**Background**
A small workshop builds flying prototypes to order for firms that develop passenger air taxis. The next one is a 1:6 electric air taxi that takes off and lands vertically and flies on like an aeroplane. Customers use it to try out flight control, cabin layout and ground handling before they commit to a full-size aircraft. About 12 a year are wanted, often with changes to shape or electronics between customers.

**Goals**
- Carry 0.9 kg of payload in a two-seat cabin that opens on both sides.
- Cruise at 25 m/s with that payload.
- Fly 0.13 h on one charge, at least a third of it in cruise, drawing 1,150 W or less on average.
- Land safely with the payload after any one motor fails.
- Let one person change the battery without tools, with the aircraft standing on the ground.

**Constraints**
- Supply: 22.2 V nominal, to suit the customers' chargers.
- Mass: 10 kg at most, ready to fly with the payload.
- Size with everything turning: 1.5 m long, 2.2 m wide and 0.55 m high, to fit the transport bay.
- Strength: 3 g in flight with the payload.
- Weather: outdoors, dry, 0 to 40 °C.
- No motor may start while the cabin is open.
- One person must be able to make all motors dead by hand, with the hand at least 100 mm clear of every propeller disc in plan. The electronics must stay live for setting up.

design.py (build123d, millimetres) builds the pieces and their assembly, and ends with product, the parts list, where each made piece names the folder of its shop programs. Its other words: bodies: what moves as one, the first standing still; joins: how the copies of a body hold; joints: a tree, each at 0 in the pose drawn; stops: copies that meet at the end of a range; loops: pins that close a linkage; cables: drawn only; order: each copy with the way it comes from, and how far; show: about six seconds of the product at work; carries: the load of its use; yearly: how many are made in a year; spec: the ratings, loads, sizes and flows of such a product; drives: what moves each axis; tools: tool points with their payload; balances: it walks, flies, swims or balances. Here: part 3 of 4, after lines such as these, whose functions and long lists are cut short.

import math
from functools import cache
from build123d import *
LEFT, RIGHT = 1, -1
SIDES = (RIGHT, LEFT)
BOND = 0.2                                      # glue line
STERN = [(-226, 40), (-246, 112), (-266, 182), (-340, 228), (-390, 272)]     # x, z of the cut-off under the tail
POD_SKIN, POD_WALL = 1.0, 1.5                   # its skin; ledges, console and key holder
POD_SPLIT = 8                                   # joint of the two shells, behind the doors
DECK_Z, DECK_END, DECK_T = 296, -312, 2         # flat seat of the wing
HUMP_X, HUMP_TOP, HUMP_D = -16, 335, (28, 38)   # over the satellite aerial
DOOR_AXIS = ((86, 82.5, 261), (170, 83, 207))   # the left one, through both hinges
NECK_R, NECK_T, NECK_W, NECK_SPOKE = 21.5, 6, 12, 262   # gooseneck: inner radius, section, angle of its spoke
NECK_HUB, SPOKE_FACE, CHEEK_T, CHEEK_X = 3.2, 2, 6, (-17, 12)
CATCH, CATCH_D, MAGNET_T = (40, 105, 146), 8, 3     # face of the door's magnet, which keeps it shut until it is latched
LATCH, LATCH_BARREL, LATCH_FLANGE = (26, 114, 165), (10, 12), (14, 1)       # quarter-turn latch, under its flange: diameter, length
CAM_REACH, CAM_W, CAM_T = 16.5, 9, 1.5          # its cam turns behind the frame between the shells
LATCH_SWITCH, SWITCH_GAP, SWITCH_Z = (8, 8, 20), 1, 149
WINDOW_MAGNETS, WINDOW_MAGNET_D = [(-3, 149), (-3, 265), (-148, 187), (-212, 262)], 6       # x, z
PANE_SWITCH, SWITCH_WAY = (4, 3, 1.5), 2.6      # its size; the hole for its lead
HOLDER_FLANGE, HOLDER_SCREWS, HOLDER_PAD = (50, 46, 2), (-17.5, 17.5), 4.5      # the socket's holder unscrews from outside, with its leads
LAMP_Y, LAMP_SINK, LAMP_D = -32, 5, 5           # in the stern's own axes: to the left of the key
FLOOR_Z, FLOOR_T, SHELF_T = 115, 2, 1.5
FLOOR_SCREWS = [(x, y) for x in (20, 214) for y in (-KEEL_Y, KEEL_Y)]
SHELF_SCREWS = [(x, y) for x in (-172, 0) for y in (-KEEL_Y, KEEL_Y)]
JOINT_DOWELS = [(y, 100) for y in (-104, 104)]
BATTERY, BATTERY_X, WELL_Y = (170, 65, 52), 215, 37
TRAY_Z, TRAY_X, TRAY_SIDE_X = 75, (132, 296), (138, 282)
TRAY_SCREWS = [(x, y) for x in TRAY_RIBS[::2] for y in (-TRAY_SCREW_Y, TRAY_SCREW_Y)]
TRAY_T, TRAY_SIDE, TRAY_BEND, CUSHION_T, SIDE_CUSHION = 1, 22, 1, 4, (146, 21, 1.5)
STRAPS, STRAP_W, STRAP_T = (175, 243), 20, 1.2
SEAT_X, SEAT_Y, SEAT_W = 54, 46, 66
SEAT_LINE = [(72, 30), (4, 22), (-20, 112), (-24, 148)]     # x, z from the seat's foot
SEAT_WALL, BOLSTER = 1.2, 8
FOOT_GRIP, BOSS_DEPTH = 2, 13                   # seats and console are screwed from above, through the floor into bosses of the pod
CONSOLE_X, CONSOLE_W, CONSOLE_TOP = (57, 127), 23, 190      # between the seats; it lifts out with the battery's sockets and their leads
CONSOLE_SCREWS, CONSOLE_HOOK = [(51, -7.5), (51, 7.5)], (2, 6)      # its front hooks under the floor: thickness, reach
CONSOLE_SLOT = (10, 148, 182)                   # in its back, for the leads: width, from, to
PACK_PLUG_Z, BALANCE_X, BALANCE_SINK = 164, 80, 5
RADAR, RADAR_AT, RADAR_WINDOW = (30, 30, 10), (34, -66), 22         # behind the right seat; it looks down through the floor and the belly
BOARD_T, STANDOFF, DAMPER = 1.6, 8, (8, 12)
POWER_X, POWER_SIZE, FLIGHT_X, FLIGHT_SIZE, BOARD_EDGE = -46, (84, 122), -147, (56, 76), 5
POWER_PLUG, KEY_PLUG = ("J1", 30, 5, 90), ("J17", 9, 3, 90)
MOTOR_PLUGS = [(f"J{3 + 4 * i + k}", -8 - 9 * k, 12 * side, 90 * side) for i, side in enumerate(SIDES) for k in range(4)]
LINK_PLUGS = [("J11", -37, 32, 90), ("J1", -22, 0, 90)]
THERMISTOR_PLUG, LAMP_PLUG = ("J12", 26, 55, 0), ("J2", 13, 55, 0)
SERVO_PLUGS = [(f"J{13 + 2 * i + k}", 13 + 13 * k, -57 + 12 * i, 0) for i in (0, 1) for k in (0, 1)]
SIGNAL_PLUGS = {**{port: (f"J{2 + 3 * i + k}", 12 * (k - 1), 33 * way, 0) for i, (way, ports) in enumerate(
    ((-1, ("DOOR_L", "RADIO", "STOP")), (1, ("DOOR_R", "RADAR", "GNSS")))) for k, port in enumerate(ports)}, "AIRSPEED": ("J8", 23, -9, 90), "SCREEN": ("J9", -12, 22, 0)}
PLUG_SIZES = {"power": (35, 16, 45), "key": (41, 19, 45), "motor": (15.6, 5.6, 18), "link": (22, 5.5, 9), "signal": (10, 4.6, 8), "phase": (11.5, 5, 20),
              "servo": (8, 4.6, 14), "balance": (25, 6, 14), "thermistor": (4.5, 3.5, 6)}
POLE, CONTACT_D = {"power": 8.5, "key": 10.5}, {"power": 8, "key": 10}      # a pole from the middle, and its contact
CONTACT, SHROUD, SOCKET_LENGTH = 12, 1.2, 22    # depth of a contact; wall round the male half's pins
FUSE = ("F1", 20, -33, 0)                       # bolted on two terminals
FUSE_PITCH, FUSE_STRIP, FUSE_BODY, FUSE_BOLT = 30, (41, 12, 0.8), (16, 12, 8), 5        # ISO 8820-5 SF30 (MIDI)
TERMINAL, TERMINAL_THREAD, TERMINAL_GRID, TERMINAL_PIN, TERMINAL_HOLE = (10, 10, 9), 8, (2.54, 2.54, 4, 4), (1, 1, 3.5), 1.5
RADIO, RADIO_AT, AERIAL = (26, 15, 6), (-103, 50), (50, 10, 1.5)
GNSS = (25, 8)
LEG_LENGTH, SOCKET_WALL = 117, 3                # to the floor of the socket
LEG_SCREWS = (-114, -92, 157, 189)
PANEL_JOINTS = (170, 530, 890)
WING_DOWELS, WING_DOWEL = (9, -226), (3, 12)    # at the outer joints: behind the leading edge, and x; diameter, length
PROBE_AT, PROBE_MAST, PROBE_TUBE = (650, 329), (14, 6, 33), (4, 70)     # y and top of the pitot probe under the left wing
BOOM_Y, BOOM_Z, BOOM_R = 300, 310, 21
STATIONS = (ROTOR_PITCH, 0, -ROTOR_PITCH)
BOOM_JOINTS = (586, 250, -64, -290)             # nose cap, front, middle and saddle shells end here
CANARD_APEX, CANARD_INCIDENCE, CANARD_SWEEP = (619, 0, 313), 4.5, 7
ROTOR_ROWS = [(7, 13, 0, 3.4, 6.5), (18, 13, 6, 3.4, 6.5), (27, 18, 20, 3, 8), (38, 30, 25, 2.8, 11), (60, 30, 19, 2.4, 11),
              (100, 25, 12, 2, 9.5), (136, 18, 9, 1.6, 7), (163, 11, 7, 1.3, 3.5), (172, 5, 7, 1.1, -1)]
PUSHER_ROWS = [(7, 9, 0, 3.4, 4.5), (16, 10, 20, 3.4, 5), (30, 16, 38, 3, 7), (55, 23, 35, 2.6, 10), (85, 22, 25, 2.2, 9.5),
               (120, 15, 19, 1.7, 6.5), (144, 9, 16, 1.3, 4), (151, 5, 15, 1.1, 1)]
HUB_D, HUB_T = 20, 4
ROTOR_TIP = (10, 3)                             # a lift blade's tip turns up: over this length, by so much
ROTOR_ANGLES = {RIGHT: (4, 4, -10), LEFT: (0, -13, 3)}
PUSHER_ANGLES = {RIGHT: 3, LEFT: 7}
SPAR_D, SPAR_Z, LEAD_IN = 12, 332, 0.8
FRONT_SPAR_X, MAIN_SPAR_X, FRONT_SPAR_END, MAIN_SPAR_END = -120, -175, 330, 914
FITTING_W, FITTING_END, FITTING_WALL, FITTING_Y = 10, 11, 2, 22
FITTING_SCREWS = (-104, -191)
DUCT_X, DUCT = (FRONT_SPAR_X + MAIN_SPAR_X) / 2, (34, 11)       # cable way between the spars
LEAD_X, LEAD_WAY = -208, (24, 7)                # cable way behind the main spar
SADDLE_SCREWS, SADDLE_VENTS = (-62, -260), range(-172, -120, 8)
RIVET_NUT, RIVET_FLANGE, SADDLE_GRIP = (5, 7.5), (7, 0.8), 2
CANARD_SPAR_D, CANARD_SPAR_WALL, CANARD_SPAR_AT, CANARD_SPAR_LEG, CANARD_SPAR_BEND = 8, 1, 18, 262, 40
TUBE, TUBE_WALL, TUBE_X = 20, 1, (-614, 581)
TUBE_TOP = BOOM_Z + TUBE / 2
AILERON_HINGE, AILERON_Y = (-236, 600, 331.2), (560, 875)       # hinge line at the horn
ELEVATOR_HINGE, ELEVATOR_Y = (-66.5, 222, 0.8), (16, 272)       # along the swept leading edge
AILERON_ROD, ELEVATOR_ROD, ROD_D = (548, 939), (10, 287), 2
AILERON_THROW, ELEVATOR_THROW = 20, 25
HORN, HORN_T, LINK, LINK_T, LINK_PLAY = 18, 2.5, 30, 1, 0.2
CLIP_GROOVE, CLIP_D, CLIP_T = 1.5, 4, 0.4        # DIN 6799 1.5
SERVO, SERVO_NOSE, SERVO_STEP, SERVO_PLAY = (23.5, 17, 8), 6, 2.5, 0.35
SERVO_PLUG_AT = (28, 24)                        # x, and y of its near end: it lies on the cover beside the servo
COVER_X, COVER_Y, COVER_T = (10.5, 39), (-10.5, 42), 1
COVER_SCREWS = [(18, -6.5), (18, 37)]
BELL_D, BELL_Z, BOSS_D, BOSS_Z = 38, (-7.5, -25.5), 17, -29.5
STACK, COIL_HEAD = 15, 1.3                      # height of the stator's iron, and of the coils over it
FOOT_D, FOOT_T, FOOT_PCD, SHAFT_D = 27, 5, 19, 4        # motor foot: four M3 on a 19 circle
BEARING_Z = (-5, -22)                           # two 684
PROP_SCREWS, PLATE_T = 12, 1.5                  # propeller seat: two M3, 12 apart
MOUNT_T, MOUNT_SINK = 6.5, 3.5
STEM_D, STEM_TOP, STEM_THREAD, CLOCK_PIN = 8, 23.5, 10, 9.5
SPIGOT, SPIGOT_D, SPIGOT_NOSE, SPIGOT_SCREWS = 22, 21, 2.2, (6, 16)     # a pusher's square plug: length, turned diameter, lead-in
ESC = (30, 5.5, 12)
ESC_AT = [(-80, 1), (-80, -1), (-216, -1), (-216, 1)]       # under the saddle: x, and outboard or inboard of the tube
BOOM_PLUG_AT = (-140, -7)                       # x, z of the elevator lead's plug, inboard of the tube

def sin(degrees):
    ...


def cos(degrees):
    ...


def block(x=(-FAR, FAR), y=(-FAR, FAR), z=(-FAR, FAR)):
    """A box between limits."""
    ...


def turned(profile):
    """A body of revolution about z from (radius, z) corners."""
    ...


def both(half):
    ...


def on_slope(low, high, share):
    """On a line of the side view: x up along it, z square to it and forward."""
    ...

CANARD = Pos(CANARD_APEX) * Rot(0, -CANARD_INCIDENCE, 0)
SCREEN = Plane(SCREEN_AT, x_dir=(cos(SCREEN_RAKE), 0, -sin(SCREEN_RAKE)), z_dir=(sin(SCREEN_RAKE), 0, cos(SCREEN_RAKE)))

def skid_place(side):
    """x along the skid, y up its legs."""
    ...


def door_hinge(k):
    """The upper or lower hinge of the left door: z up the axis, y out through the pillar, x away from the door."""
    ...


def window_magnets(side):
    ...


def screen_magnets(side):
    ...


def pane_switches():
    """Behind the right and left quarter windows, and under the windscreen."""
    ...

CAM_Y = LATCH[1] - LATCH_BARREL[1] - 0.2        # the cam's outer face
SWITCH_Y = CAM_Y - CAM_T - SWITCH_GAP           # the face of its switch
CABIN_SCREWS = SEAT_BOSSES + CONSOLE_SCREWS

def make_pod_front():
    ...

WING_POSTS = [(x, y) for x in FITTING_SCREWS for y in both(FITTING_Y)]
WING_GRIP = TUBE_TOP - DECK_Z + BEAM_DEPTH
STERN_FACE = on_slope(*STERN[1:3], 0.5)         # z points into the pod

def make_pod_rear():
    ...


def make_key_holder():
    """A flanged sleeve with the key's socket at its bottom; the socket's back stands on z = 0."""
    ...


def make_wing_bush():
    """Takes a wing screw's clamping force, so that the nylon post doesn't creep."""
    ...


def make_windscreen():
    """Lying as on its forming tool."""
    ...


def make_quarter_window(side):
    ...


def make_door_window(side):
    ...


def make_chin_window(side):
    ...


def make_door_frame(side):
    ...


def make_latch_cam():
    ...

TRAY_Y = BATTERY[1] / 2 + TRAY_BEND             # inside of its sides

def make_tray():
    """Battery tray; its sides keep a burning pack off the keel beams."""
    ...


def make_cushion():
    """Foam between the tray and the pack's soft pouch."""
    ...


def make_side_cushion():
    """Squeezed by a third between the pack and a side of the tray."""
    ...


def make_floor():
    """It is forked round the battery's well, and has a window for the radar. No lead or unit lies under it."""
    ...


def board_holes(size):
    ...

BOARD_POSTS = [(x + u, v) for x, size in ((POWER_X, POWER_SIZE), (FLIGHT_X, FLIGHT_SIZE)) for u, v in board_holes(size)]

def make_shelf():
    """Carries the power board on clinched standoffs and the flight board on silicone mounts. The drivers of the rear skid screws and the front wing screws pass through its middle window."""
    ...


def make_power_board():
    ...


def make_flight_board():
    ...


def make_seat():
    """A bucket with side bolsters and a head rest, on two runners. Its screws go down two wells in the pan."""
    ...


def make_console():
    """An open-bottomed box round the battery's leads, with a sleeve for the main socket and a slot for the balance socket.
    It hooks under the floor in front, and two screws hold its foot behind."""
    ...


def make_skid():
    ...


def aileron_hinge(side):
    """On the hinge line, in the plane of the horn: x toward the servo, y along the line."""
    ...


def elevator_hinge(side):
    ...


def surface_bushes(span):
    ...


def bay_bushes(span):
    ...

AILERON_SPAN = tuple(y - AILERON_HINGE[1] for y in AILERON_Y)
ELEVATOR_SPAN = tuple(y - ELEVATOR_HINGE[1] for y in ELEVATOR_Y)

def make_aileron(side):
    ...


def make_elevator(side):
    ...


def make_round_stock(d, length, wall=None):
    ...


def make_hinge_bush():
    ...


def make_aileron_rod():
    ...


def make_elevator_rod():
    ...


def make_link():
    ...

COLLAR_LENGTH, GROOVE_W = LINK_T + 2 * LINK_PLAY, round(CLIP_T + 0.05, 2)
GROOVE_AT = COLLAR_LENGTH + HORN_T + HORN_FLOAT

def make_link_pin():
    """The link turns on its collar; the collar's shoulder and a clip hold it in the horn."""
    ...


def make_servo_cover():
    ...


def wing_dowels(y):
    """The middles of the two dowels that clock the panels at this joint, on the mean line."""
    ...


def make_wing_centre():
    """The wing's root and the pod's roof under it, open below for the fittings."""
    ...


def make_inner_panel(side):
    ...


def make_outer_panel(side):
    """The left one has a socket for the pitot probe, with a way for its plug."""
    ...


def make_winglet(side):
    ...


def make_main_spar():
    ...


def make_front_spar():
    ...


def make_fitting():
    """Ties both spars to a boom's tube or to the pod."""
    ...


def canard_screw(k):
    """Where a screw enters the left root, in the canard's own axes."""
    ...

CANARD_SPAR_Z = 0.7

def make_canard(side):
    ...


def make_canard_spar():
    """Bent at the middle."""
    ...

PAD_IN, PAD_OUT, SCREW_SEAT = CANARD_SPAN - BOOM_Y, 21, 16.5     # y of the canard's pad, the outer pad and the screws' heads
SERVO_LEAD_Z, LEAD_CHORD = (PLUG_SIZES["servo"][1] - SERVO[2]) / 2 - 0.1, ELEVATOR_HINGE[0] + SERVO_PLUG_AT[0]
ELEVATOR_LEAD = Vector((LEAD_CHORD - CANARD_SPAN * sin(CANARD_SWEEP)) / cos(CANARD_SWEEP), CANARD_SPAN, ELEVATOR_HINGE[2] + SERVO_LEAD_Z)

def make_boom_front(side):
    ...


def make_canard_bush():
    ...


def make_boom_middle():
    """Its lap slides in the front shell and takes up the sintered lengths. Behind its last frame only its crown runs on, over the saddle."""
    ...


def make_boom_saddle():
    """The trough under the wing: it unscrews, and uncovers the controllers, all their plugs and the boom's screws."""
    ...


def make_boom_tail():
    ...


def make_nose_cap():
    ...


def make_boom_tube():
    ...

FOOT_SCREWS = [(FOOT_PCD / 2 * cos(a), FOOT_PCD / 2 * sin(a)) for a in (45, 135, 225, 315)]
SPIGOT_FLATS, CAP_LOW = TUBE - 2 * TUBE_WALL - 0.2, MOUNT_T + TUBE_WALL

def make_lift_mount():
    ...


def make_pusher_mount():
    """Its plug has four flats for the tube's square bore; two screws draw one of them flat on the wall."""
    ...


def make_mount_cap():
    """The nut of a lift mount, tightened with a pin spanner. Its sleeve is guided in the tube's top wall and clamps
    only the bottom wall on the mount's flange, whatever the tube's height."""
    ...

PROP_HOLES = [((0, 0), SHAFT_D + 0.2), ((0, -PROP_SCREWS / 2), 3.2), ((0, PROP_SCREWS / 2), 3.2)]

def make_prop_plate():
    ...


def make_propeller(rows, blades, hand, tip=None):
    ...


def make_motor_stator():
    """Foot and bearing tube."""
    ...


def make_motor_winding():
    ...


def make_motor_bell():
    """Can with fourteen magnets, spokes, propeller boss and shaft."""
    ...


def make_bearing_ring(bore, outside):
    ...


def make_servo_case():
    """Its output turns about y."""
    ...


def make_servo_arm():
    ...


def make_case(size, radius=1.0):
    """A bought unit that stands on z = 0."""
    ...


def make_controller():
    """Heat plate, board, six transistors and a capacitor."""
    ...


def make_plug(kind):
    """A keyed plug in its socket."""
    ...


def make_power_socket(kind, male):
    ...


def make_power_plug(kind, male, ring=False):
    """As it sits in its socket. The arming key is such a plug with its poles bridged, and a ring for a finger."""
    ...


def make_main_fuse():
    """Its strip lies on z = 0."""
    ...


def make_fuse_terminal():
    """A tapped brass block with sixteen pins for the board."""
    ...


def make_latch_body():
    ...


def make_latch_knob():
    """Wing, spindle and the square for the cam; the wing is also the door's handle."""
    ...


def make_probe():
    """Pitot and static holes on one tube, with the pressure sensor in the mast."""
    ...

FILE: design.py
def make_damper():
    """A silicone bobbin with a stud below and a thread above."""
    d, high = DAMPER
    return turned([(0, -5), (1.5, -5), (1.5, 0), (d / 2, 0), (d / 2, 2), (d / 2 - 1, high / 2), (d / 2, high - 2), (d / 2, high), (1.5, high), (1.5, high - 6), (0, high - 6)])


def make_lamp():
    r = LAMP_D / 2
    with BuildPart() as lamp:
        add(turned([(0, 0), (r + 0.4, 0), (r + 0.4, 1), (r, 1), (r, 6.1), (0.7 * r, 7.9), (0, 8.6)]))
        add(block(both(1.5), both(0.25), (-4, 0)))
    return lamp.part


def make_seat_belt():
    """Drawn tight round the seat's back; opened, it goes round the payload too."""
    with BuildPart() as belt:
        with BuildSketch():
            with Locations((BOLSTER / 2 + 0.2, 0)):
                RectangleRounded(BOLSTER + 0.4 + 2 * STRAP_T, SEAT_W + 2 * STRAP_T, STRAP_T)
                Rectangle(BOLSTER + 0.4, SEAT_W, mode=Mode.SUBTRACT)
        extrude(amount=STRAP_W / 2, both=True)
    return belt.part


def make_strap():
    """Drawn tight round the tray and the pack."""
    flank = [(TRAY_Y + TRAY_T, 0), (TRAY_Y + TRAY_T, TRAY_SIDE), (BATTERY[1] / 2, TRAY_SIDE + 5), (BATTERY[1] / 2, TRAY_T + CUSHION_T + BATTERY[2])]
    with BuildPart() as strap:
        with BuildSketch(Plane.YZ):
            inside = Polygon(*flank, *[(-y, z) for y, z in flank[::-1]], align=None)
            offset(amount=STRAP_T)
            add(inside, mode=Mode.SUBTRACT)
        extrude(amount=STRAP_W / 2, both=True)
    return strap.part


def make_screw(d, length, head, high, domed=False):
    with BuildPart() as screw:
        crown = [(head / 2, 0.3 * high), (0.4 * head, 0.75 * high), (0.27 * head, high)] if domed else [(head / 2, 0.9 * high), (0.45 * head, high)]
        add(turned([(0, -length), (0.38 * d, -length), (d / 2, 0.12 * d - length), (d / 2, 0), (head / 2, 0), *crown, (0, high)]))
        with BuildSketch(Plane.XY.offset(high)):
            RegularPolygon(d * (0.3 if domed else 0.39), 6, major_radius=False)
        extrude(amount=-0.55 * high, mode=Mode.SUBTRACT)
    return screw.part


def make_clip():
    with BuildPart() as clip:
        with BuildSketch():
            Circle(CLIP_D / 2)
            Circle(CLIP_GROOVE / 2, mode=Mode.SUBTRACT)
            Rectangle(CLIP_D, 0.85 * CLIP_GROOVE, align=(Align.MIN, Align.CENTER), mode=Mode.SUBTRACT)
        extrude(amount=CLIP_T)
    return clip.part


def make_rivet_nut():
    (d, long), (flange, t) = RIVET_NUT, RIVET_FLANGE
    return turned([(1.5, -t), (flange / 2, -t), (flange / 2, 0), (d / 2, 0), (d / 2, long), (1.5, long)])


def make_sleeve(outside, bore, low, high):
    return turned([(bore / 2, low), (outside / 2, low), (outside / 2, high), (bore / 2, high)])


# ---------------------------------------------------------------- places

FLIP = Rot(180, 0, 0)
BOOMS = [Pos(0, side * BOOM_Y, BOOM_Z) for side in SIDES]
# Drive units: right front, middle, rear, the same on the left, then the pushers.
LIFT_UNITS = [boom * Pos(x, 0, -TUBE / 2 - MOUNT_T) for boom in BOOMS for x in STATIONS]
PUSH_UNITS = [boom * Pos(TUBE_X[0] - MOUNT_T, 0, 0) * Rot(0, 90, 0) for boom in BOOMS]
UNITS = LIFT_UNITS + PUSH_UNITS
UNIT_NAMES = [f"{side} {place} rotor" for side in ("right", "left") for place in ("front", "middle", "rear")] + ["right pusher", "left pusher"]
HANDS = [-side * (-1) ** k for side in SIDES for k in range(3)] + list(SIDES)       # 1 turns right-handed about its thrust
SPUN = [unit * Rot(0, 0, angle) for unit, angle in zip(UNITS, [*ROTOR_ANGLES[RIGHT], *ROTOR_ANGLES[LEFT], *(PUSHER_ANGLES[s] for s in SIDES)])]
HUBS = [spun * Pos(0, 0, BOSS_Z - HUB_T / 2) for spun in SPUN]
PLATE_Z = BOSS_Z - HUB_T - PLATE_T


def controller_place(side, k):
    """x toward its motor, z away from the tube."""
    x, outboard = ESC_AT[k]
    return Location(Plane((x, side * (BOOM_Y + outboard * TUBE / 2), BOOM_Z), x_dir=(1 if k < 2 else -1, 0, 0), z_dir=(0, side * outboard, 0)))


def controller_plug(side, k, kind):
    """On its ends: the phase plug toward the motor, the drive cable's plug away from it."""
    way = 1 if kind == "phase" else -1
    return controller_place(side, k) * Pos(way * ESC[0] / 2, 0, PLUG_SIZES[kind][1] / 2) * Rot(0, 90 * way, 0) * Rot(0, 0, 90)


CONTROLLERS = [(side, k) for side in SIDES for k in range(3)] + [(side, 3) for side in SIDES]       # in the order of UNITS
# Control surfaces: the hinge, and the way along it in which the servo lies.
SURFACES = [(aileron_hinge(side), -side) for side in SIDES] + [(CANARD * elevator_hinge(side), side) for side in SIDES]
SURFACE_NAMES = ["right aileron", "left aileron", "right elevator", "left elevator"]
SURFACE_PIECES = ["Aileron right-1", "Aileron left-1", "Elevator right-1", "Elevator left-1"]
THROWS = [AILERON_THROW] * 2 + [ELEVATOR_THROW] * 2
LINK_Y, COVER_Z = HORN_T / 2 + LINK_PLAY, -SERVO[2] / 2 - 0.1 - COVER_T / 2
LINK_PIN_Y = HORN_T / 2 + COLLAR_LENGTH
ALONG_Y = {1: Rot(-90, 0, 0), -1: Rot(90, 0, 0)}        # turns z to +y or -y
FACING = {1: Location(), -1: FLIP}
LINK_PINS = [hinge * Pos(x, -way * LINK_PIN_Y, -HORN) * ALONG_Y[way] for hinge, way in SURFACES for x in (0, LINK)]
FITTINGS = [Pos(0, y, TUBE_TOP) * Rot(90, 0, 0) for y in (-BOOM_Y, BOOM_Y, -FITTING_Y, FITTING_Y)]
SEATS = [Pos(SEAT_X, side * SEAT_Y, FLOOR_Z + FLOOR_T) for side in SIDES]
POWER_BOARD = Pos(POWER_X, 0, FLOOR_Z + STANDOFF)
FLIGHT_BOARD = Pos(FLIGHT_X, 0, FLOOR_Z + STANDOFF + DAMPER[1]) * Rot(0, 0, 180)
BOARD_SCREWS = [board * Pos(*hole, BOARD_T) for board, size in ((POWER_BOARD, POWER_SIZE), (FLIGHT_BOARD, FLIGHT_SIZE)) for hole in board_holes(size)]
BATTERY_AT = Pos(BATTERY_X, 0, TRAY_Z + TRAY_T + CUSHION_T)
PACK_SOCKET = Pos(CONSOLE_X[1] - SOCKET_LENGTH, 0, PACK_PLUG_Z) * Rot(0, 90, 0)
BALANCE_SOCKET = Pos(BALANCE_X, 0, CONSOLE_TOP - BALANCE_SINK)
KEY, LAMP = STERN_FACE * Pos(0, 0, PLUG_SIZES["key"][2]) * FLIP, STERN_FACE * Pos(0, LAMP_Y, LAMP_SINK + 1) * FLIP
# Of each surface: the two bushes that turn with it, then the two in the wing or canard; z points into the seat.
HINGE_BUSHES = [hinge * Pos(0, side * a, 0) * ALONG_Y[side if b > a else -side]
                for (hinge, _), side, span in zip(SURFACES, SIDES * 2, [AILERON_SPAN] * 2 + [ELEVATOR_SPAN] * 2)
                for a, b in surface_bushes(span) + bay_bushes(span)]
# The elevators' leads also part under the saddles, so that a boom comes off the wing.
LEAD_Y = BOOM_Y - (TUBE + PLUG_SIZES["servo"][1]) / 2
LEAD_PLUGS = [*[hinge * Pos(SERVO_PLUG_AT[0], way * SERVO_PLUG_AT[1], SERVO_LEAD_Z) * ALONG_Y[way] for hinge, way in SURFACES],
              *[Pos(BOOM_PLUG_AT[0], side * LEAD_Y, BOOM_Z + BOOM_PLUG_AT[1]) * Rot(0, 90, 0) for side in SIDES]]


def plug_place(board, plug):
    _, x, y, turn = plug
    return board * Pos(x, y, BOARD_T) * Rot(0, 0, turn)


def flipped(point, side):
    x, y, z = point
    return Vector(x, side * y, z)


def door_way(side):
    return flipped(Vector(DOOR_AXIS[1]) - Vector(DOOR_AXIS[0]), side).normalized()


def door_pin(side, k):
    return Location(Plane(flipped(DOOR_AXIS[k], side) - door_way(side) * (NECK_W / 2 + CHEEK_T), z_dir=door_way(side)))


def canard_root(side, k):
    """z points out through the boom."""
    return CANARD * Pos(flipped(canard_screw(k), side)) * ALONG_Y[side]


LEG_ENDS = [skid_place(side) * Pos(x, LEG_LENGTH, 0) * ALONG_Y[1] for side in SIDES for x in LEG_SCREWS]
WING_BOLTS = [Pos(*post, TUBE_TOP - WING_GRIP) * FLIP for post in WING_POSTS]
WASHER_T, FUSE_WASHER_T = 0.8, 1
FUSE_AT = plug_place(POWER_BOARD, FUSE) * Pos(0, 0, TERMINAL[2])
FUSE_BOLTS = [FUSE_AT * Pos(x, 0, 0) for x in both(FUSE_PITCH / 2)]
SADDLE_NUTS = [boom * Pos(x, 0, -TUBE / 2) for boom in BOOMS for x in SADDLE_SCREWS]
PORTS = [*[plug_place(POWER_BOARD, plug) for plug in (*SERVO_PLUGS, LAMP_PLUG)], *[plug_place(FLIGHT_BOARD, plug) for plug in SIGNAL_PLUGS.values()]]
LATCHES = [Pos(flipped(LATCH, side)) * ALONG_Y[side] for side in SIDES]
CAM_Z = CAM_Y - LATCH[1] - CAM_T
MAGNETS = [*window_magnets(RIGHT), *window_magnets(LEFT), *screen_magnets(RIGHT), *screen_magnets(LEFT)]
BELT = on_slope(*SEAT_LINE[1:3], 0.5) * Rot(0, -90, 0)
# The radio's two dipoles lie crosswise to each other inside the nylon tail, above the key's leads and away from all metal
AERIALS = [on_slope(*STERN[2:4], 0.66) * Pos(0, 0, POD_SKIN), on_slope(*STERN[2:4], 0.27) * Pos(0, 0, POD_SKIN) * Rot(0, 0, 90)]
DOWEL_PLACES = [Pos(flipped(p, side)) * ALONG_Y[1] * Pos(0, 0, -WING_DOWEL[1] / 2) for side in SIDES for y in PANEL_JOINTS[1:] for p in wing_dowels(y)]

if __name__ == "__main__":
    skid, seat, fitting, boom_tube, boom_middle, boom_saddle, boom_tail, nose_cap = (
        make_skid(), make_seat(), make_fitting(), make_boom_tube(), make_boom_middle(), make_boom_saddle(), make_boom_tail(), make_nose_cap())
    aileron_rod, elevator_rod, link, link_pin, servo_cover = make_aileron_rod(), make_elevator_rod(), make_link(), make_link_pin(), make_servo_cover()
    lift_mount, pusher_mount, mount_cap, prop_plate = make_lift_mount(), make_pusher_mount(), make_mount_cap(), make_prop_plate()
    stator, winding, bell, controller = make_motor_stator(), make_motor_winding(), make_motor_bell(), make_controller()
    outer_ring, inner_ring, servo_case, servo_arm = make_bearing_ring(5.7, 9), make_bearing_ring(SHAFT_D, 5.6), make_servo_case(), make_servo_arm()
    rotors = {hand: make_propeller(ROTOR_ROWS, 2, hand, ROTOR_TIP) for hand in (1, -1)}
    plugs = {kind: make_plug(kind) for kind in PLUG_SIZES}
    cap_m3x8, cap_m3x10 = (make_screw(3, length, 5.5, 3) for length in (8, 10))
    cap_m4x10, cap_m4x45, cap_m4x55 = (make_screw(4, length, 7, 4) for length in (10, 45, 55))
    button_m3x10, button_m3x6 = make_screw(3, 10, 5.7, 1.65, True), make_screw(3, 6, 5.7, 1.65, True)
    (tapping_29, tapping_29x13), tapping_22 = (make_screw(2.9, length, 5.5, 2.4, True) for length in (9.5, 13)), make_screw(2.2, 6.5, 4.2, 1.8, True)
    insert_m3, insert_m4, standoff, washer = make_sleeve(4, 3, -6, 0), make_sleeve(5, 4, -8, 0), make_sleeve(4.2, 3, 0, STANDOFF), make_sleeve(9, 4.3, 0, WASHER_T)
    canard_bush, clip, rivet_nut, side_cushion = make_canard_bush(), make_clip(), make_rivet_nut(), make_side_cushion()
    pin_2x12, pin_2x24, pin_3x8 = make_round_stock(2, 12), make_round_stock(2, 24), make_round_stock(3, 8)
    door_magnet, window_magnet, pane_switch = make_round_stock(CATCH_D, MAGNET_T), make_round_stock(WINDOW_MAGNET_D, MAGNET_T), make_case(PANE_SWITCH, 0.3)
    latch_body, latch_knob, latch_cam, latch_switch = make_latch_body(), make_latch_knob(), make_latch_cam(), make_case(LATCH_SWITCH, 0.5)
    wing_bush, wing_dowel, damper, aerial = make_wing_bush(), make_round_stock(*WING_DOWEL), make_damper(), make_case(AERIAL)
    seat_belt, strap, hinge_bush = make_seat_belt(), make_strap(), make_hinge_bush()
    fuse_terminal, fuse_washer, button_m5x8 = make_fuse_terminal(), make_sleeve(10, 5.3, 0, FUSE_WASHER_T), make_screw(FUSE_BOLT, 8, 9.5, 2.75, True)

    assembly = Compound(children=[
        make_pod_rear(),  # Pod rear-1
        make_pod_front(),  # Pod front-1
        *[Pos(POD_SPLIT - 4, y, z) * Rot(0, 90, 0) * pin_3x8 for y, z in JOINT_DOWELS],  # Joint dowel
        SCREEN.location * make_windscreen(),  # Windscreen-1
        make_quarter_window(RIGHT),  # Quarter window right-1
        make_quarter_window(LEFT),  # Quarter window left-1
        make_chin_window(RIGHT),  # Chin window right-1
        make_chin_window(LEFT),  # Chin window left-1
        make_door_window(RIGHT),  # Door window right-1
        make_door_window(LEFT),  # Door window left-1
        make_door_frame(RIGHT),  # Door frame right-1
        make_door_frame(LEFT),  # Door frame left-1
        *[door_pin(side, k) * pin_2x24 for side in SIDES for k in (0, 1)],  # Door pin
        *[Pos(flipped(CATCH, side)) * ALONG_Y[side] * Pos(0, 0, z) * door_magnet for z in (0, -BOND - MAGNET_T) for side in SIDES],  # Door magnet
        *[place * latch_body for place in LATCHES],  # Latch body
        *[place * latch_knob for place in LATCHES],  # Latch knob
        *[place * Pos(0, 0, CAM_Z) * latch_cam for place in LATCHES],  # Latch cam
        *[place * Pos(0, 0, CAM_Z) * FLIP * button_m3x6 for place in LATCHES],  # Latch screw
        *[Pos(POD_SPLIT + LATCH_SWITCH[0] / 2, side * (SWITCH_Y - LATCH_SWITCH[1] / 2), SWITCH_Z) * latch_switch for side in SIDES],  # Latch switch
        *[place * Pos(0, 0, z) * window_magnet for z in (0, MAGNET_T) for place in MAGNETS],  # Window magnet
        *[place * window_magnet for place in pane_switches()],  # Switch magnet
        *[place * Pos(0, 0, 2 * MAGNET_T - PANE_SWITCH[2]) * pane_switch for place in pane_switches()],  # Pane switch
        KEY * make_key_holder(),  # Key holder-1
        *[STERN_FACE * Pos(0, y, 0) * FLIP * tapping_29 for y in HOLDER_SCREWS],  # Holder screw
        KEY * make_power_socket("key", male=False),  # Arming socket-1
        KEY * make_power_plug("key", male=True, ring=True),  # Arming key-1
        LAMP * make_lamp(),  # Armed lamp-1
        *[skid_place(side) * skid for side in SIDES],  # Skid
        *[end * insert_m3 for end in LEG_ENDS],  # Skid insert
        *[end * Pos(0, 0, SOCKET_WALL) * cap_m3x10 for end in LEG_ENDS],  # Skid screw
        Pos(0, 0, FLOOR_Z) * make_floor(),  # Cabin floor-1
        *[place * seat for place in SEATS],  # Seat
        *[place * BELT * seat_belt for place in SEATS],  # Seat belt
        make_console(),  # Console-1
        PACK_SOCKET * make_power_socket("power", male=True),  # Battery socket-1
        PACK_SOCKET * make_power_plug("power", male=False),  # Battery plug-1
        BALANCE_SOCKET * plugs["balance"],  # Balance plug-1
        Pos(*RADAR_AT, FLOOR_Z + FLOOR_T) * make_case(RADAR, 3),  # Radar altimeter-1
        *[Pos(x, y, FLOOR_Z + FLOOR_T + FOOT_GRIP) * tapping_29x13 for x, y in CABIN_SCREWS],  # Cabin screw
        *[Pos(x, y, FLOOR_Z + FLOOR_T) * tapping_29 for x, y in FLOOR_SCREWS],  # Floor screw
        Pos(0, 0, FLOOR_Z) * make_shelf(),  # Avionics shelf-1
        *[Pos(x, y, FLOOR_Z + SHELF_T) * tapping_29 for x, y in SHELF_SCREWS],  # Shelf screw
        *[Pos(x, y, FLOOR_Z) * standoff for x, y in BOARD_POSTS],  # Standoff
        *[Pos(x, y, FLOOR_Z + STANDOFF) * damper for x, y in BOARD_POSTS[4:]],  # Board damper
        POWER_BOARD * make_power_board(),  # Power board-1
        FLIGHT_BOARD * make_flight_board(),  # Flight board-1
        *[place * button_m3x6 for place in BOARD_SCREWS],  # Board screw
        plug_place(POWER_BOARD, POWER_PLUG) * plugs["power"],  # Supply plug-1
        plug_place(POWER_BOARD, KEY_PLUG) * plugs["key"],  # Arming plug-1
        plug_place(POWER_BOARD, THERMISTOR_PLUG) * plugs["thermistor"],  # Thermistor plug-1
        *[place * Pos(0, 0, -TERMINAL[2]) * fuse_terminal for place in FUSE_BOLTS],  # Fuse terminal
        FUSE_AT * make_main_fuse(),  # Main fuse-1
        *[place * Pos(0, 0, FUSE_STRIP[2]) * fuse_washer for place in FUSE_BOLTS],  # Fuse washer
        *[place * Pos(0, 0, FUSE_STRIP[2] + FUSE_WASHER_T) * button_m5x8 for place in FUSE_BOLTS],  # Fuse screw
        *[plug_place(POWER_BOARD, plug) * plugs["motor"] for plug in MOTOR_PLUGS],  # Drive plug
        *[plug_place(board, plug) * plugs["link"] for board, plug in zip((POWER_BOARD, FLIGHT_BOARD), LINK_PLUGS)],  # Board plug
        *[place * plugs["signal"] for place in PORTS],  # Signal plug
        Pos(*RADIO_AT, FLOOR_Z + SHELF_T) * make_case(RADIO),  # Radio receiver-1
        Pos(HUMP_X, 0, HUMP_TOP - 2) * FLIP * make_round_stock(*GNSS),  # Satellite receiver-1
        *[place * aerial for place in AERIALS],  # Aerial
        Pos(0, 0, TRAY_Z) * make_tray(),  # Battery tray-1
        *[Pos(x, y, TRAY_Z + TRAY_T) * tapping_29 for x, y in TRAY_SCREWS],  # Tray screw
        Pos(0, 0, TRAY_Z + TRAY_T) * make_cushion(),  # Battery cushion-1
        *[Pos(sum(TRAY_SIDE_X) / 2, side * TRAY_Y, TRAY_Z + TRAY_T + TRAY_BEND + SIDE_CUSHION[1] / 2) * ALONG_Y[-side] * side_cushion for side in SIDES],  # Side cushion
        BATTERY_AT * make_case(BATTERY, 4),  # Battery-1
        *[Pos(x, 0, TRAY_Z) * strap for x in STRAPS],  # Battery strap
        make_wing_centre(),  # Wing centre-1
        make_inner_panel(RIGHT),  # Inner wing right-1
        make_inner_panel(LEFT),  # Inner wing left-1
        make_outer_panel(RIGHT),  # Outer wing right-1
        make_outer_panel(LEFT),  # Outer wing left-1
        make_winglet(RIGHT),  # Winglet right-1
        make_winglet(LEFT),  # Winglet left-1
        Pos(MAIN_SPAR_X, -MAIN_SPAR_END, SPAR_Z) * ALONG_Y[1] * make_main_spar(),  # Main spar-1
        Pos(FRONT_SPAR_X, -FRONT_SPAR_END, SPAR_Z) * ALONG_Y[1] * make_front_spar(),  # Front spar-1
        *[place * fitting for place in FITTINGS],  # Spar fitting
        *[place * wing_dowel for place in DOWEL_PLACES],  # Wing dowel
        Pos(DUCT_X, *PROBE_AT) * make_probe(),  # Pitot probe-1
        *[place * FLIP * wing_bush for place in WING_BOLTS],  # Wing bush
        *[place * washer for place in WING_BOLTS],  # Wing washer
        *[place * Pos(0, 0, WASHER_T) * cap_m4x55 for place in WING_BOLTS],  # Wing screw
        make_aileron(RIGHT),  # Aileron right-1
        make_aileron(LEFT),  # Aileron left-1
        *[aileron_hinge(side) * ALONG_Y[side] * Pos(0, 0, AILERON_ROD[0] - AILERON_HINGE[1]) * aileron_rod for side in SIDES],  # Aileron rod
        CANARD * make_canard(RIGHT),  # Canard right-1
        CANARD * make_canard(LEFT),  # Canard left-1
        CANARD * Pos(-CANARD_SPAR_AT / cos(CANARD_SWEEP), 0, CANARD_SPAR_Z) * make_canard_spar(),  # Canard spar-1
        CANARD * make_elevator(RIGHT),  # Elevator right-1
        CANARD * make_elevator(LEFT),  # Elevator left-1
        *[CANARD * elevator_hinge(side) * ALONG_Y[side] * Pos(0, 0, ELEVATOR_ROD[0] - ELEVATOR_HINGE[1]) * elevator_rod for side in SIDES],  # Elevator rod
        *[place * hinge_bush for place in HINGE_BUSHES],  # Hinge bush
        *[canard_root(side, k) * insert_m4 for side in SIDES for k in (0, 1)],  # Canard insert
        *[canard_root(side, k) * canard_bush for side in SIDES for k in (0, 1)],  # Canard bush
        *[canard_root(side, k) * Pos(0, 0, SCREW_SEAT - PAD_IN) * cap_m4x45 for side in SIDES for k in (0, 1)],  # Canard screw
        *[hinge * Pos(LINK, 0, 0) * FACING[way] * servo_case for hinge, way in SURFACES],  # Servo
        *[hinge * Pos(LINK, 0, 0) * Rot(0, 0, 90 - 90 * way) * servo_arm for hinge, way in SURFACES],  # Servo arm
        *[place * plugs["servo"] for place in LEAD_PLUGS],  # Servo plug
        *[hinge * Pos(0, 0, COVER_Z) * FACING[way] * servo_cover for hinge, way in SURFACES],  # Servo cover
        *[hinge * Pos(x, way * y, COVER_Z - COVER_T / 2) * FLIP * tapping_22 for hinge, way in SURFACES for x, y in COVER_SCREWS],  # Cover screw
        *[hinge * Pos(0, -way * LINK_Y, -HORN) * ALONG_Y[-way] * link for hinge, way in SURFACES],  # Push link
        *[place * link_pin for place in LINK_PINS],  # Link pin
        *[place * Pos(0, 0, GROOVE_AT) * clip for place in LINK_PINS],  # Link clip
        *[boom * boom_tube for boom in BOOMS],  # Boom tube
        BOOMS[0] * make_boom_front(RIGHT),  # Boom front right-1
        BOOMS[1] * make_boom_front(LEFT),  # Boom front left-1
        *[boom * boom_middle for boom in BOOMS],  # Boom middle
        *[boom * boom_saddle for boom in BOOMS],  # Boom saddle
        *[place * rivet_nut for place in SADDLE_NUTS],  # Saddle nut
        *[place * Pos(0, 0, -RIVET_FLANGE[1] - SADDLE_GRIP) * FLIP * button_m3x10 for place in SADDLE_NUTS],  # Saddle screw
        *[boom * boom_tail for boom in BOOMS],  # Boom tail
        *[boom * Pos(BOOM_JOINTS[0], 0, 0) * nose_cap for boom in BOOMS],  # Boom nose
        *[boom * Pos(x, 0, TUBE / 2 - TUBE_WALL) * FLIP * cap_m4x10 for boom in BOOMS for x in FITTING_SCREWS],  # Boom screw
        *[controller_place(side, k) * controller for side, k in CONTROLLERS],  # Speed controller
        *[controller_plug(side, k, "phase") * plugs["phase"] for side, k in CONTROLLERS],  # Motor plug
        *[controller_plug(side, k, "motor") * plugs["motor"] for side, k in CONTROLLERS],  # Controller plug
        *[unit * lift_mount for unit in LIFT_UNITS],  # Lift mount
        *[unit * Pos(CLOCK_PIN, 0, 0) * pin_2x12 for unit in LIFT_UNITS],  # Mount dowel
        *[unit * Pos(0, 0, CAP_LOW) * mount_cap for unit in LIFT_UNITS],  # Mount cap
        *[unit * pusher_mount for unit in PUSH_UNITS],  # Pusher mount
        *[unit * Pos(0, TUBE / 2, MOUNT_T + z) * ALONG_Y[1] * button_m3x10 for unit in PUSH_UNITS for z in SPIGOT_SCREWS],  # Spigot screw
        *[unit * stator for unit in UNITS],  # Motor stator
        *[unit * winding for unit in UNITS],  # Motor winding
        *[unit * Pos(0, 0, z) * outer_ring for unit in UNITS for z in BEARING_Z],  # Motor bearing outer ring
        *[unit * Pos(0, 0, z) * inner_ring for unit in UNITS for z in BEARING_Z],  # Motor bearing inner ring
        *[spun * bell for spun in SPUN],  # Motor bell

        *[unit * Pos(x, y, MOUNT_T - MOUNT_SINK) * cap_m3x8 for unit in UNITS for x, y in FOOT_SCREWS],  # Motor screw
        *[hub * rotors[1] for hub, hand in zip(HUBS[:6], HANDS) if hand > 0],  # Lift propeller CCW
        *[hub * rotors[-1] for hub, hand in zip(HUBS[:6], HANDS) if hand < 0],  # Lift propeller CW
        HUBS[6] * make_propeller(PUSHER_ROWS, 3, HANDS[6]),  # Pusher propeller CW-1
        HUBS[7] * make_propeller(PUSHER_ROWS, 3, HANDS[7]),  # Pusher propeller CCW-1
        *[spun * Pos(0, 0, PLATE_Z) * prop_plate for spun in SPUN],  # Propeller plate
        *[spun * Pos(*at, PLATE_Z) * FLIP * button_m3x10 for spun in SPUN for at, _ in PROP_HOLES[1:]],  # Propeller screw
    ])


# ---------------------------------------------------------------- cables

def at(place, x=0.0, y=0.0, z=0.0):
    return (place * Pos(x, y, z)).position


def way_of(place, x=0.0, y=0.0, z=1.0):
    return at(place, x, y, z) - place.position


def cable(d, finish, corners):
    """Straight runs between the corners, bent at a little over three diameters."""
    corners = [Vector(c) for c in corners]
    runs = [(b - a).normalized() for a, b in zip(corners, corners[1:])]
    through = [(corners[0], runs[0])]
    for corner, before, after in zip(corners[1:], runs, runs[1:]):
        reach = max(3.2 * d * math.tan(math.radians(before.get_angle(after)) / 2), d)
        through += [(corner - before * reach, before), (corner + after * reach, after)]
    through.append((corners[-1], runs[-1]))
    return {"d": d, "finish": finish, "through": [["airframe", list(point), list(way)] for point, way in through]}


def plug_top(board, plug, kind, along=0.0):
    return at(plug_place(board, plug), along, 0, PLUG_SIZES[kind][2])


def up(point, by):
    return point + Vector(0, 0, by)


def mouth(place, kind):
    return at(place, 0, 0, PLUG_SIZES[kind][2])


DRIVE_D, PHASE_D, LEAD_D, BATTERY_D, BALANCE_D, LINK_D, COAX_D = 4.5, 2.1, 2, 6.5, 3, 5, 1.2
KEY_LEAD_Y = -33                                # the key's leads pass to the right of the drive cables and of the driver's way to the wing's screws
DUCT_PLACES = (6, 11.5, -11.5, -6)              # of the four drive cables, from the duct's middle
BESIDE_TUBE, PHASE_R = TUBE / 2 + PLUG_SIZES["motor"][1] / 2, (FOOT_D + PHASE_D) / 2 + 0.05
PUSHER_LOOP = [(-623, -PHASE_R), (-616, -19.3), (-608, -19.3), (-598, -12.6)]       # x, z of a pusher's wires under the boom's tail


def drive_cable(side, k):
    """Up behind the cabin, out between the spars, and down beside the boom's tube to the controller's plug."""
    order = sorted(DUCT_PLACES, reverse=True).index(DUCT_PLACES[k])
    start, esc = plug_top(POWER_BOARD, MOTOR_PLUGS[4 * SIDES.index(side) + order], "motor"), controller_place(side, k)
    x, y = DUCT_X + DUCT_PLACES[k], side * (BOOM_Y + ESC_AT[k][1] * BESIDE_TUBE)
    return cable(DRIVE_D, "black rubber", [start, up(start, 30), (x, side * 2.6, 260), (x, side * 2.6, SPAR_Z), (x, y, SPAR_Z),
                                           (x + 14 * way_of(esc, 1, 0, 0).X, y, BOOM_Z), mouth(controller_plug(side, k, "motor"), "motor")])


def phase_wires(n):
    """From three coils, past the motor's foot and along the boom's tube to the controller's plug."""
    (side, k), unit, boom = CONTROLLERS[n], UNITS[n], BOOMS[SIDES.index(CONTROLLERS[n][0])]
    esc, flank = controller_place(side, k), side * ESC_AT[k][1]
    wires, plug = [], mouth(controller_plug(side, k, "phase"), "phase")
    for j in (-1, 0, 1):
        if k < 3:
            start = at(unit, PHASE_R * sin(30 * j), flank * PHASE_R * cos(30 * j), BELL_Z[0] + COIL_HEAD)
            end = up(plug, 3.5 * j * way_of(esc, 1, 0, 0).X)
            middle = [(start.X, start.Y, end.Z), end + way_of(esc, 5, 0, 0)]
        else:
            y, corner, x = flank * 2.6 * j, TUBE / 2 + 1.8, -556 - 8 * j
            start, end = at(unit, PHASE_R, y, BELL_Z[0] + COIL_HEAD), up(plug, 3.5 * j)
            middle = [*[at(boom, u, y, z) for u, z in PUSHER_LOOP], at(boom, x - 16, y, PUSHER_LOOP[-1][1]), at(boom, x, flank * corner, -corner), (x + 16, end.Y, end.Z)]
        wires.append(cable(PHASE_D, "black rubber", [start, *middle, end]))
    return wires


def servo_leads(side):
    """Each servo has a plug beside it, and the elevator's lead another under the saddle."""
    i = SIDES.index(side)
    aileron, elevator = (mouth(port, "signal") for port in PORTS[2 * i:2 * i + 2])
    wing, nose, saddle = (mouth(place, "servo") for place in LEAD_PLUGS[i::2])
    y, z, root = side * (BOOM_Y - TUBE / 2 - 1.8), TUBE_TOP - 1.5, at(CANARD, *flipped(ELEVATOR_LEAD, side))
    passing, low = side * (BOOM_Y - 17.3), LEAD_PLUGS[4 + i].position

    def aft(start, high):
        return [start, (start.X, start.Y, high), *([(start.X, 44, high)] if side == LEFT else []), (-125, side * 44, high)]

    routes = [[*aft(aileron, 216), (LEAD_X, side * 30, 255), (LEAD_X, side * 12, SPAR_Z - 0.5), (LEAD_X, side * 540, SPAR_Z - 0.5), (wing.X, side * 551, wing.Z), wing],
              [*aft(elevator, 222), (DUCT_X, side * 13, 270), (DUCT_X, side * 13, SPAR_Z), (DUCT_X, low.Y, SPAR_Z), (DUCT_X, low.Y, low.Z), low],
              [saddle, saddle + Vector(3, 0, 0), (-116, passing, BOOM_Z - 2), (-42, passing, BOOM_Z + 2), (-22, y, z),
               (root.X - 14, y, z), (root.X + 1, y, root.Z), root, nose]]
    routes += [[place.position, place.position - way_of(place, z=SERVO_PLUG_AT[1] - SERVO_STEP - SERVO[1])] for place in LEAD_PLUGS[i:4:2]]
    return [cable(LEAD_D, "orange rubber", corners) for corners in routes]


def signal_leads():
    port = {name: mouth(place, "signal") for name, place in zip(("LAMP", *SIGNAL_PLUGS), PORTS[len(SERVO_PLUGS):])}
    power, flight = (plug_top(board, plug, "link") for board, plug in zip((POWER_BOARD, FLIGHT_BOARD), LINK_PLUGS))
    radio, radar, gap = Pos(*RADIO_AT, FLOOR_Z + SHELF_T), FLOOR_Z + FLOOR_T + RADAR[2] / 2, POD_SPLIT
    lamp, probe, duct = at(LAMP, z=-4), Vector(DUCT_X, *PROBE_AT), SPAR_Z + 3.2

    def over(name, rise, x, y, *rest):
        """Up from its port, and level to a place."""
        return [port[name], up(port[name], rise), (x, y, port[name].Z + rise), *rest]

    routes = [[port["GNSS"], up(port["GNSS"], 30), (-100, -58, 230), (HUMP_X - 4, 0, DECK_Z - 8), (HUMP_X - 4, 0, HUMP_TOP - 2 - GNSS[1])],
              [port["AIRSPEED"], up(port["AIRSPEED"], 70), (DUCT_X, 9, 270), (DUCT_X, 9, duct), (DUCT_X, probe.Y, duct), probe],
              over("RADAR", 20, -100, RADAR_AT[1], (gap - 4, RADAR_AT[1], port["RADAR"].Z + 20), (gap - 4, RADAR_AT[1], radar), (RADAR_AT[0] - RADAR[0] / 2, RADAR_AT[1], radar)),
              over("LAMP", 48, -180, 44, at(LAMP, z=-24), lamp)]
    for name, rise, x in (("RADIO", 20, -7), ("STOP", 26, 3)):
        top = at(radio, x, 0, RADIO[2])
        routes.append(over(name, rise, top.X, top.Y, top))
    for name, side in (("DOOR_R", RIGHT), ("DOOR_L", LEFT)):
        y, z = side * (SWITCH_Y - LATCH_SWITCH[1] / 2), port[name].Z + 11
        routes.append(over(name, 11, port[name].X, side * 72, (gap - 24, y, z), (gap, y, z)))
        # The quarter window's switch shares the door's plug
        start, window = port[name] + Vector(3, 0, 0), pane_switches()[SIDES.index(side)]
        routes.append([start, up(start, 15), (start.X, side * 72, start.Z + 15), at(window, z=20), at(window, z=2 * MAGNET_T)])
    screen = pane_switches()[2]
    routes.append(over("SCREEN", 25, -8, -78, (-8, -78, 268), (-8, -29, 268), at(screen, z=22), at(screen, z=2 * MAGNET_T)))
    leads = [cable(LEAD_D, "grey rubber", corners) for corners in routes]
    for place, y in zip(AERIALS, (-2, 2)):
        start = at(radio, -RADIO[0] / 2, y, RADIO[2] / 2)
        leads.append(cable(COAX_D, "black rubber", [start, start - Vector(20, 0, 0), (-205, start.Y - 2, 135), (-230, start.Y - 10, 205), at(place, z=20), at(place, z=AERIAL[2])]))
    balance, top = mouth(BALANCE_SOCKET, "balance"), at(BATTERY_AT, -67, 14, BATTERY[2])
    thermistor, slot = plug_top(POWER_BOARD, THERMISTOR_PLUG, "thermistor"), CONSOLE_SLOT[2] - 3.5
    return [*leads, cable(LINK_D, "grey rubber", [power, up(power, 30), (-122, 36, power.Z + 30), (flight.X, flight.Y, power.Z + 30), flight]),
            cable(BALANCE_D, "white rubber", [top, (top.X, top.Y, balance.Z + 13), up(balance, 13), balance]),
            cable(LEAD_D, "white rubber", [thermistor, up(thermistor, 20), (20, 24, slot), (38, 7, slot), (50, 0, slot), (BALANCE_X, 0, slot), at(BALANCE_SOCKET)])]


def battery_leads():
    """From the pack to its plug; from the console's socket over the floor to the board; from the board to the key in the stern and back, one above the other."""
    (black, red), (key_low, key_high) = ([at(socket, x) for x in both(POLE[kind])] for socket, kind in ((PACK_SOCKET, "power"), (KEY, "key")))
    (plus, minus), (out, back) = ([plug_top(POWER_BOARD, plug, kind, x) for x in both(POLE[kind])] for plug, kind in ((POWER_PLUG, "power"), (KEY_PLUG, "key")))
    routes = [(colour, [pole, (x, 0, pole.Z), (end.X + 30, y, end.Z + 24), up(end, 24), end])
              for colour, pole, x, y, end in (("red", red, 46, -minus.Y, plus), ("black", black, 36, minus.Y, minus))]
    for pole, end, rise in ((key_low, out, 23), (key_high, back, 31)):
        routes.append(("red", [end, up(end, rise), (-62, KEY_LEAD_Y, end.Z + rise), (FITTING_SCREWS[0], KEY_LEAD_Y, end.Z + rise), pole - way_of(KEY, z=24), pole]))
    for colour, pole, x in (("red", red, -22), ("black", black, -8)):
        top = at(BATTERY_AT, x, 0, BATTERY[2])
        routes.append((colour, [top, (top.X, 0, pole.Z), pole + way_of(PACK_SOCKET, z=PLUG_SIZES["power"][2])]))
    return [cable(BATTERY_D, f"{colour} rubber", corners) for colour, corners in routes]


# ---------------------------------------------------------------- product

def copies(name, first, count=1):
    return [f"{name}-{first + k + 1}" for k in range(count)]


def one(name, n):
    return f"{name}-{n + 1}"


def put(names, way=None, travel=30, **more):
    step = {"put": [names] if isinstance(names, str) else names}
    return {**step, **({"from": list(way), "travel": travel} if way is not None else {}), **more}


def group(name, steps, way, travel, **more):
    return [{"group": name, "steps": steps}, put("@" + name, way, travel, **more)]


UP, DOWN, AHEAD, ASTERN = (0, 0, 1), (0, 0, -1), (1, 0, 0), (-1, 0, 0)
HANDED = ((RIGHT, "right"), (LEFT, "left"))
PROPELLERS = [one("Lift propeller " + ("CCW" if hand > 0 else "CW"), HANDS[:n].count(hand)) for n, hand in enumerate(HANDS[:6])] + ["Pusher propeller CW-1", "Pusher propeller CCW-1"]


def fixed_motor(n):
    return [one("Motor stator", n), one("Motor winding", n), *copies("Motor bearing outer ring", 2 * n, 2)]


def turning_motor(n):
    return [one("Motor bell", n), *copies("Motor bearing inner ring", 2 * n, 2)]


def flap_steps(n, rod_name, rod_way):
    astern, bushes = way_of(SURFACES[n][0], -1, 0, 0), [(one("Hinge bush", k), -way_of(HINGE_BUSHES[k])) for k in range(4 * n, 4 * n + 4)]
    surface = [put(SURFACE_PIECES[n]), *[put(bush, way, 6) for bush, way in bushes[:2]]]
    return [*[put(bush, path=[list(way * 6), list(astern * 45)]) for bush, way in bushes[2:]],
            *group(SURFACE_NAMES[n], surface, astern, 45), put(rod_name, way_of(SURFACES[n][0], 0, rod_way, 0), 460)]


def servo_steps(n):
    hinge, way = SURFACES[n]
    below, beside = way_of(hinge, 0, 0, -1), way_of(hinge, 0, -way, 0)
    return [put([one("Servo", n), one("Servo arm", n)], below), put(one("Servo plug", n), below), put(one("Servo cover", n), below),
            put(copies("Cover screw", 2 * n, 2), below, 12), put(one("Push link", n), beside, 10), put(copies("Link pin", 2 * n, 2), beside, 8),
            put(copies("Link clip", 2 * n, 2), way_of(hinge, -1, 0, 0), 5)]


def unit_steps(n, mount):
    pin = [put(one("Mount dowel", n), UP, 12)] if n < 6 else []
    return group(f"drive unit {n + 1}", [put(mount), *pin, put(fixed_motor(n) + turning_motor(n), -way_of(UNITS[n]), 20),
                                        put(copies("Motor screw", 4 * n, 4), way_of(UNITS[n]), 32)], -way_of(UNITS[n]), 60)


def seated_magnets(first, count):
    """Of the pairs in MAGNETS, the halves that sit in the pod."""
    return [put(one("Window magnet", len(MAGNETS) + n), -way_of(MAGNETS[n]), 8) for n in range(first, first + count)]


def seated_switch(n):
    return put(one("Pane switch", n), -way_of(pane_switches()[n]), 8)


POWER_PARTS = ["Supply plug-1", "Arming plug-1", "Thermistor plug-1", "Board plug-1", *copies("Drive plug", 0, 8), *copies("Signal plug", 0, 5), *copies("Fuse terminal", 0, 2)]


def shelf_steps():
    """Both boards are screwed on and plugged at the bench."""
    power = [put("Power board-1"), put(POWER_PARTS, UP, 10), put("Main fuse-1", UP, 10), *[put(copies(name, 0, 2), UP, 12) for name in ("Fuse washer", "Fuse screw")]]
    flight = [put("Flight board-1"), put([*copies("Signal plug", 5, 8), "Board plug-2"], UP, 10)]
    return [put("Avionics shelf-1"), put(copies("Standoff", 0, 8), DOWN, 12), put(copies("Board damper", 0, 4), UP, 10), put("Radio receiver-1", UP, 10),
            *group("power", power, UP, 20), *group("flight", flight, UP, 20), put(copies("Board screw", 0, 8), UP, 15)]


def cabin_steps():
    """All of this goes into the closed pod, and comes out again: the cabin's through the windscreen and a door, the key's holder through the stern."""
    console = [put("Console-1"), put("Battery socket-1", AHEAD, 30), put("Balance plug-1", UP, 10)]
    holder = [put("Key holder-1"), put("Arming socket-1", way_of(KEY), 50)]
    return [put("Radar altimeter-1", path=[[0, 0, 50], [60, 0, 0], [0, -100, 0]]),
            *[put(one("Seat", i), path=[[0, 0, 2], [0, -side * 26, 0], [40, 0, 0], [0, 0, 220]]) for i, side in enumerate(SIDES)],
            *group("console", console, None, 0, path=[[CONSOLE_HOOK[1] + 2, 0, 0], [0, 0, 220]]), put(copies("Cabin screw", 0, 6), UP, 220),
            put(copies("Seat belt", 0, 2), in_place="tied"),
            *group("key holder", holder, way_of(KEY), 55), put(copies("Holder screw", 0, 2), way_of(KEY), 15)]


def pod_steps():
    front = [put("Pod front-1"), put("Door magnet-3", (0, -1, 0), 15), put("Door magnet-4", (0, 1, 0), 15), *seated_magnets(8, 6), seated_switch(2),
             put("Cabin floor-1", path=[[0, 0, 3], [-280, 0, 0]]), put(copies("Floor screw", 0, 4), UP, 15)]
    steps = [put("Pod rear-1"), put(copies("Wing bush", 0, 4), UP, 50), *seated_magnets(0, 8), seated_switch(0), seated_switch(1), *[put(one("Aerial", n), way_of(place), 10) for n, place in enumerate(AERIALS)],
             put("Armed lamp-1", -way_of(LAMP), 15), *group("shelf", shelf_steps(), AHEAD, 210), put(copies("Shelf screw", 0, 4), UP, 15), put(copies("Joint dowel", 0, 2), AHEAD, 10),
             *group("nose", front, AHEAD, 30)]
    for i, (side, word) in enumerate(HANDED):
        leg = way_of(skid_place(side), 0, 1, 0)
        steps += [*group(f"{word} skid", [put(one("Skid", i)), put(copies("Skid insert", 4 * i, 4), leg, 10)], -leg, 45),
                  put(copies("Skid screw", 4 * i, 2), path=[list(leg * 75), [0, 0, 70], [0, side * 200, 0]]),
                  put(copies("Skid screw", 4 * i + 2, 2), path=[list(leg * 75), [0, 0, 200]])]
    return [*steps, *cabin_steps()]


def wing_steps():
    steps = [put("Wing centre-1"), put("Satellite receiver-1", DOWN, 45), put(copies("Spar fitting", 2, 2), DOWN, 50),
             put("Front spar-1", (0, 1, 0), 520), put("Main spar-1", (0, 1, 0), 1100)]
    for i, (side, word) in enumerate(HANDED):
        out = (0, side, 0)
        steps += [*group(f"{word} inner wing", [put(f"Inner wing {word}-1"), put(one("Spar fitting", i), DOWN)], out, 760),
                  put(copies("Wing dowel", 4 * i, 2), out, 10), put(f"Outer wing {word}-1", out, 400),
                  put(copies("Wing dowel", 4 * i + 2, 2), out, 10), put(f"Winglet {word}-1", out, 35), *flap_steps(i, one("Aileron rod", i), side), *servo_steps(i)]
    return [*steps, put("Pitot probe-1", DOWN, 15)]


def boom_steps(i):
    side, word = HANDED[i]
    steps = [put(one("Boom tube", i)), put(copies("Saddle nut", 2 * i, 2), DOWN, 12),
             put(one("Boom middle", i), AHEAD, 660), put(f"Boom front {word}-1", AHEAD, 340),
             put(copies("Canard bush", 2 * i, 2), (0, side, 0), 48), put(one("Boom nose", i), AHEAD, 10), put(one("Boom tail", i), ASTERN, 340)]
    for n in range(3 * i, 3 * i + 3):
        steps += [*unit_steps(n, one("Lift mount", n)), put(one("Mount cap", n), UP, 40)]
    steps += [*unit_steps(6 + i, one("Pusher mount", i)), put(copies("Spigot screw", 2 * i, 2), (0, 1, 0), 20)]
    # Controllers and plugs go in last, from the side, where the saddle will cover them
    return [*steps, *[put(one(name, n), way_of(controller_place(s, k)), 25) for n, (s, k) in enumerate(CONTROLLERS) if s == side
                      for name in ("Speed controller", "Motor plug", "Controller plug")], put(one("Servo plug", 4 + i), (0, -side, 0), 10)]


def canard_steps():
    steps = [put("Canard spar-1")]
    for i, (side, word) in enumerate(HANDED):
        half = [put(f"Canard {word}-1"), put(copies("Canard insert", 2 * i, 2), (0, side, 0), 12), *flap_steps(2 + i, one("Elevator rod", i), side)]
        steps += group(f"{word} canard", half, way_of(SURFACES[2 + i][0], 0, side, 0), 290)
    return steps


def closing_steps():
    tray = [put("Battery tray-1"), put("Battery cushion-1", UP), put(copies("Side cushion", 0, 2), UP)]
    steps = [*group("tray", tray, UP, 220), put(copies("Tray screw", 0, 4), UP, 15), put("Battery-1", UP, 220), put(copies("Battery strap", 0, 2), in_place="tied")]
    for i, (side, word) in enumerate(HANDED):
        out, inside, hinge = (0, side, 0), (0, -side, 0), door_hinge(0)
        door = [put(f"Door frame {word}-1"), put(one("Door magnet", i), inside, 10), put(f"Door window {word}-1", out, 15),
                put([one("Latch body", i), one("Latch knob", i)], out, 20)]
        path = [list(flipped(way_of(hinge, x, y, 0), side)) for x, y in ((-6, -6), (-20, 0), (0, 55))]
        window = [put(f"Quarter window {word}-1"), put([*copies("Window magnet", 4 * i, 4), one("Switch magnet", i)], inside, 10)]
        steps += [*group(f"{word} door", door, None, 0, turn={"at": list(flipped(DOOR_AXIS[0], side)), "axis": list(door_way(side) * side), "angle": 50}, path=path),
                  put(one("Door pin", 2 * i), door_way(side), 26), put(one("Door pin", 2 * i + 1), -door_way(side), 26),
                  *[put(one(name, i), path=[[0, -side * 25, 0], [-90, 0, 45], [0, side * 120, 0]]) for name in ("Latch cam", "Latch screw", "Latch switch")],
                  *group(f"{word} quarter window", window, out, 60), put(f"Chin window {word}-1", out, 60)]
    screen = [put("Windscreen-1"), put([*copies("Window magnet", 8, 6), "Switch magnet-3"], -SCREEN.z_dir, 10)]
    steps += [put("Battery plug-1", AHEAD, 15), *group("windscreen", screen, SCREEN.z_dir, 30)]
    for n, unit in enumerate(UNITS):
        steps += [put(name, -way_of(unit), 15) for name in (PROPELLERS[n], one("Propeller plate", n), copies("Propeller screw", 2 * n, 2))]
    return [*steps, put("Arming key-1", way_of(KEY), 50)]
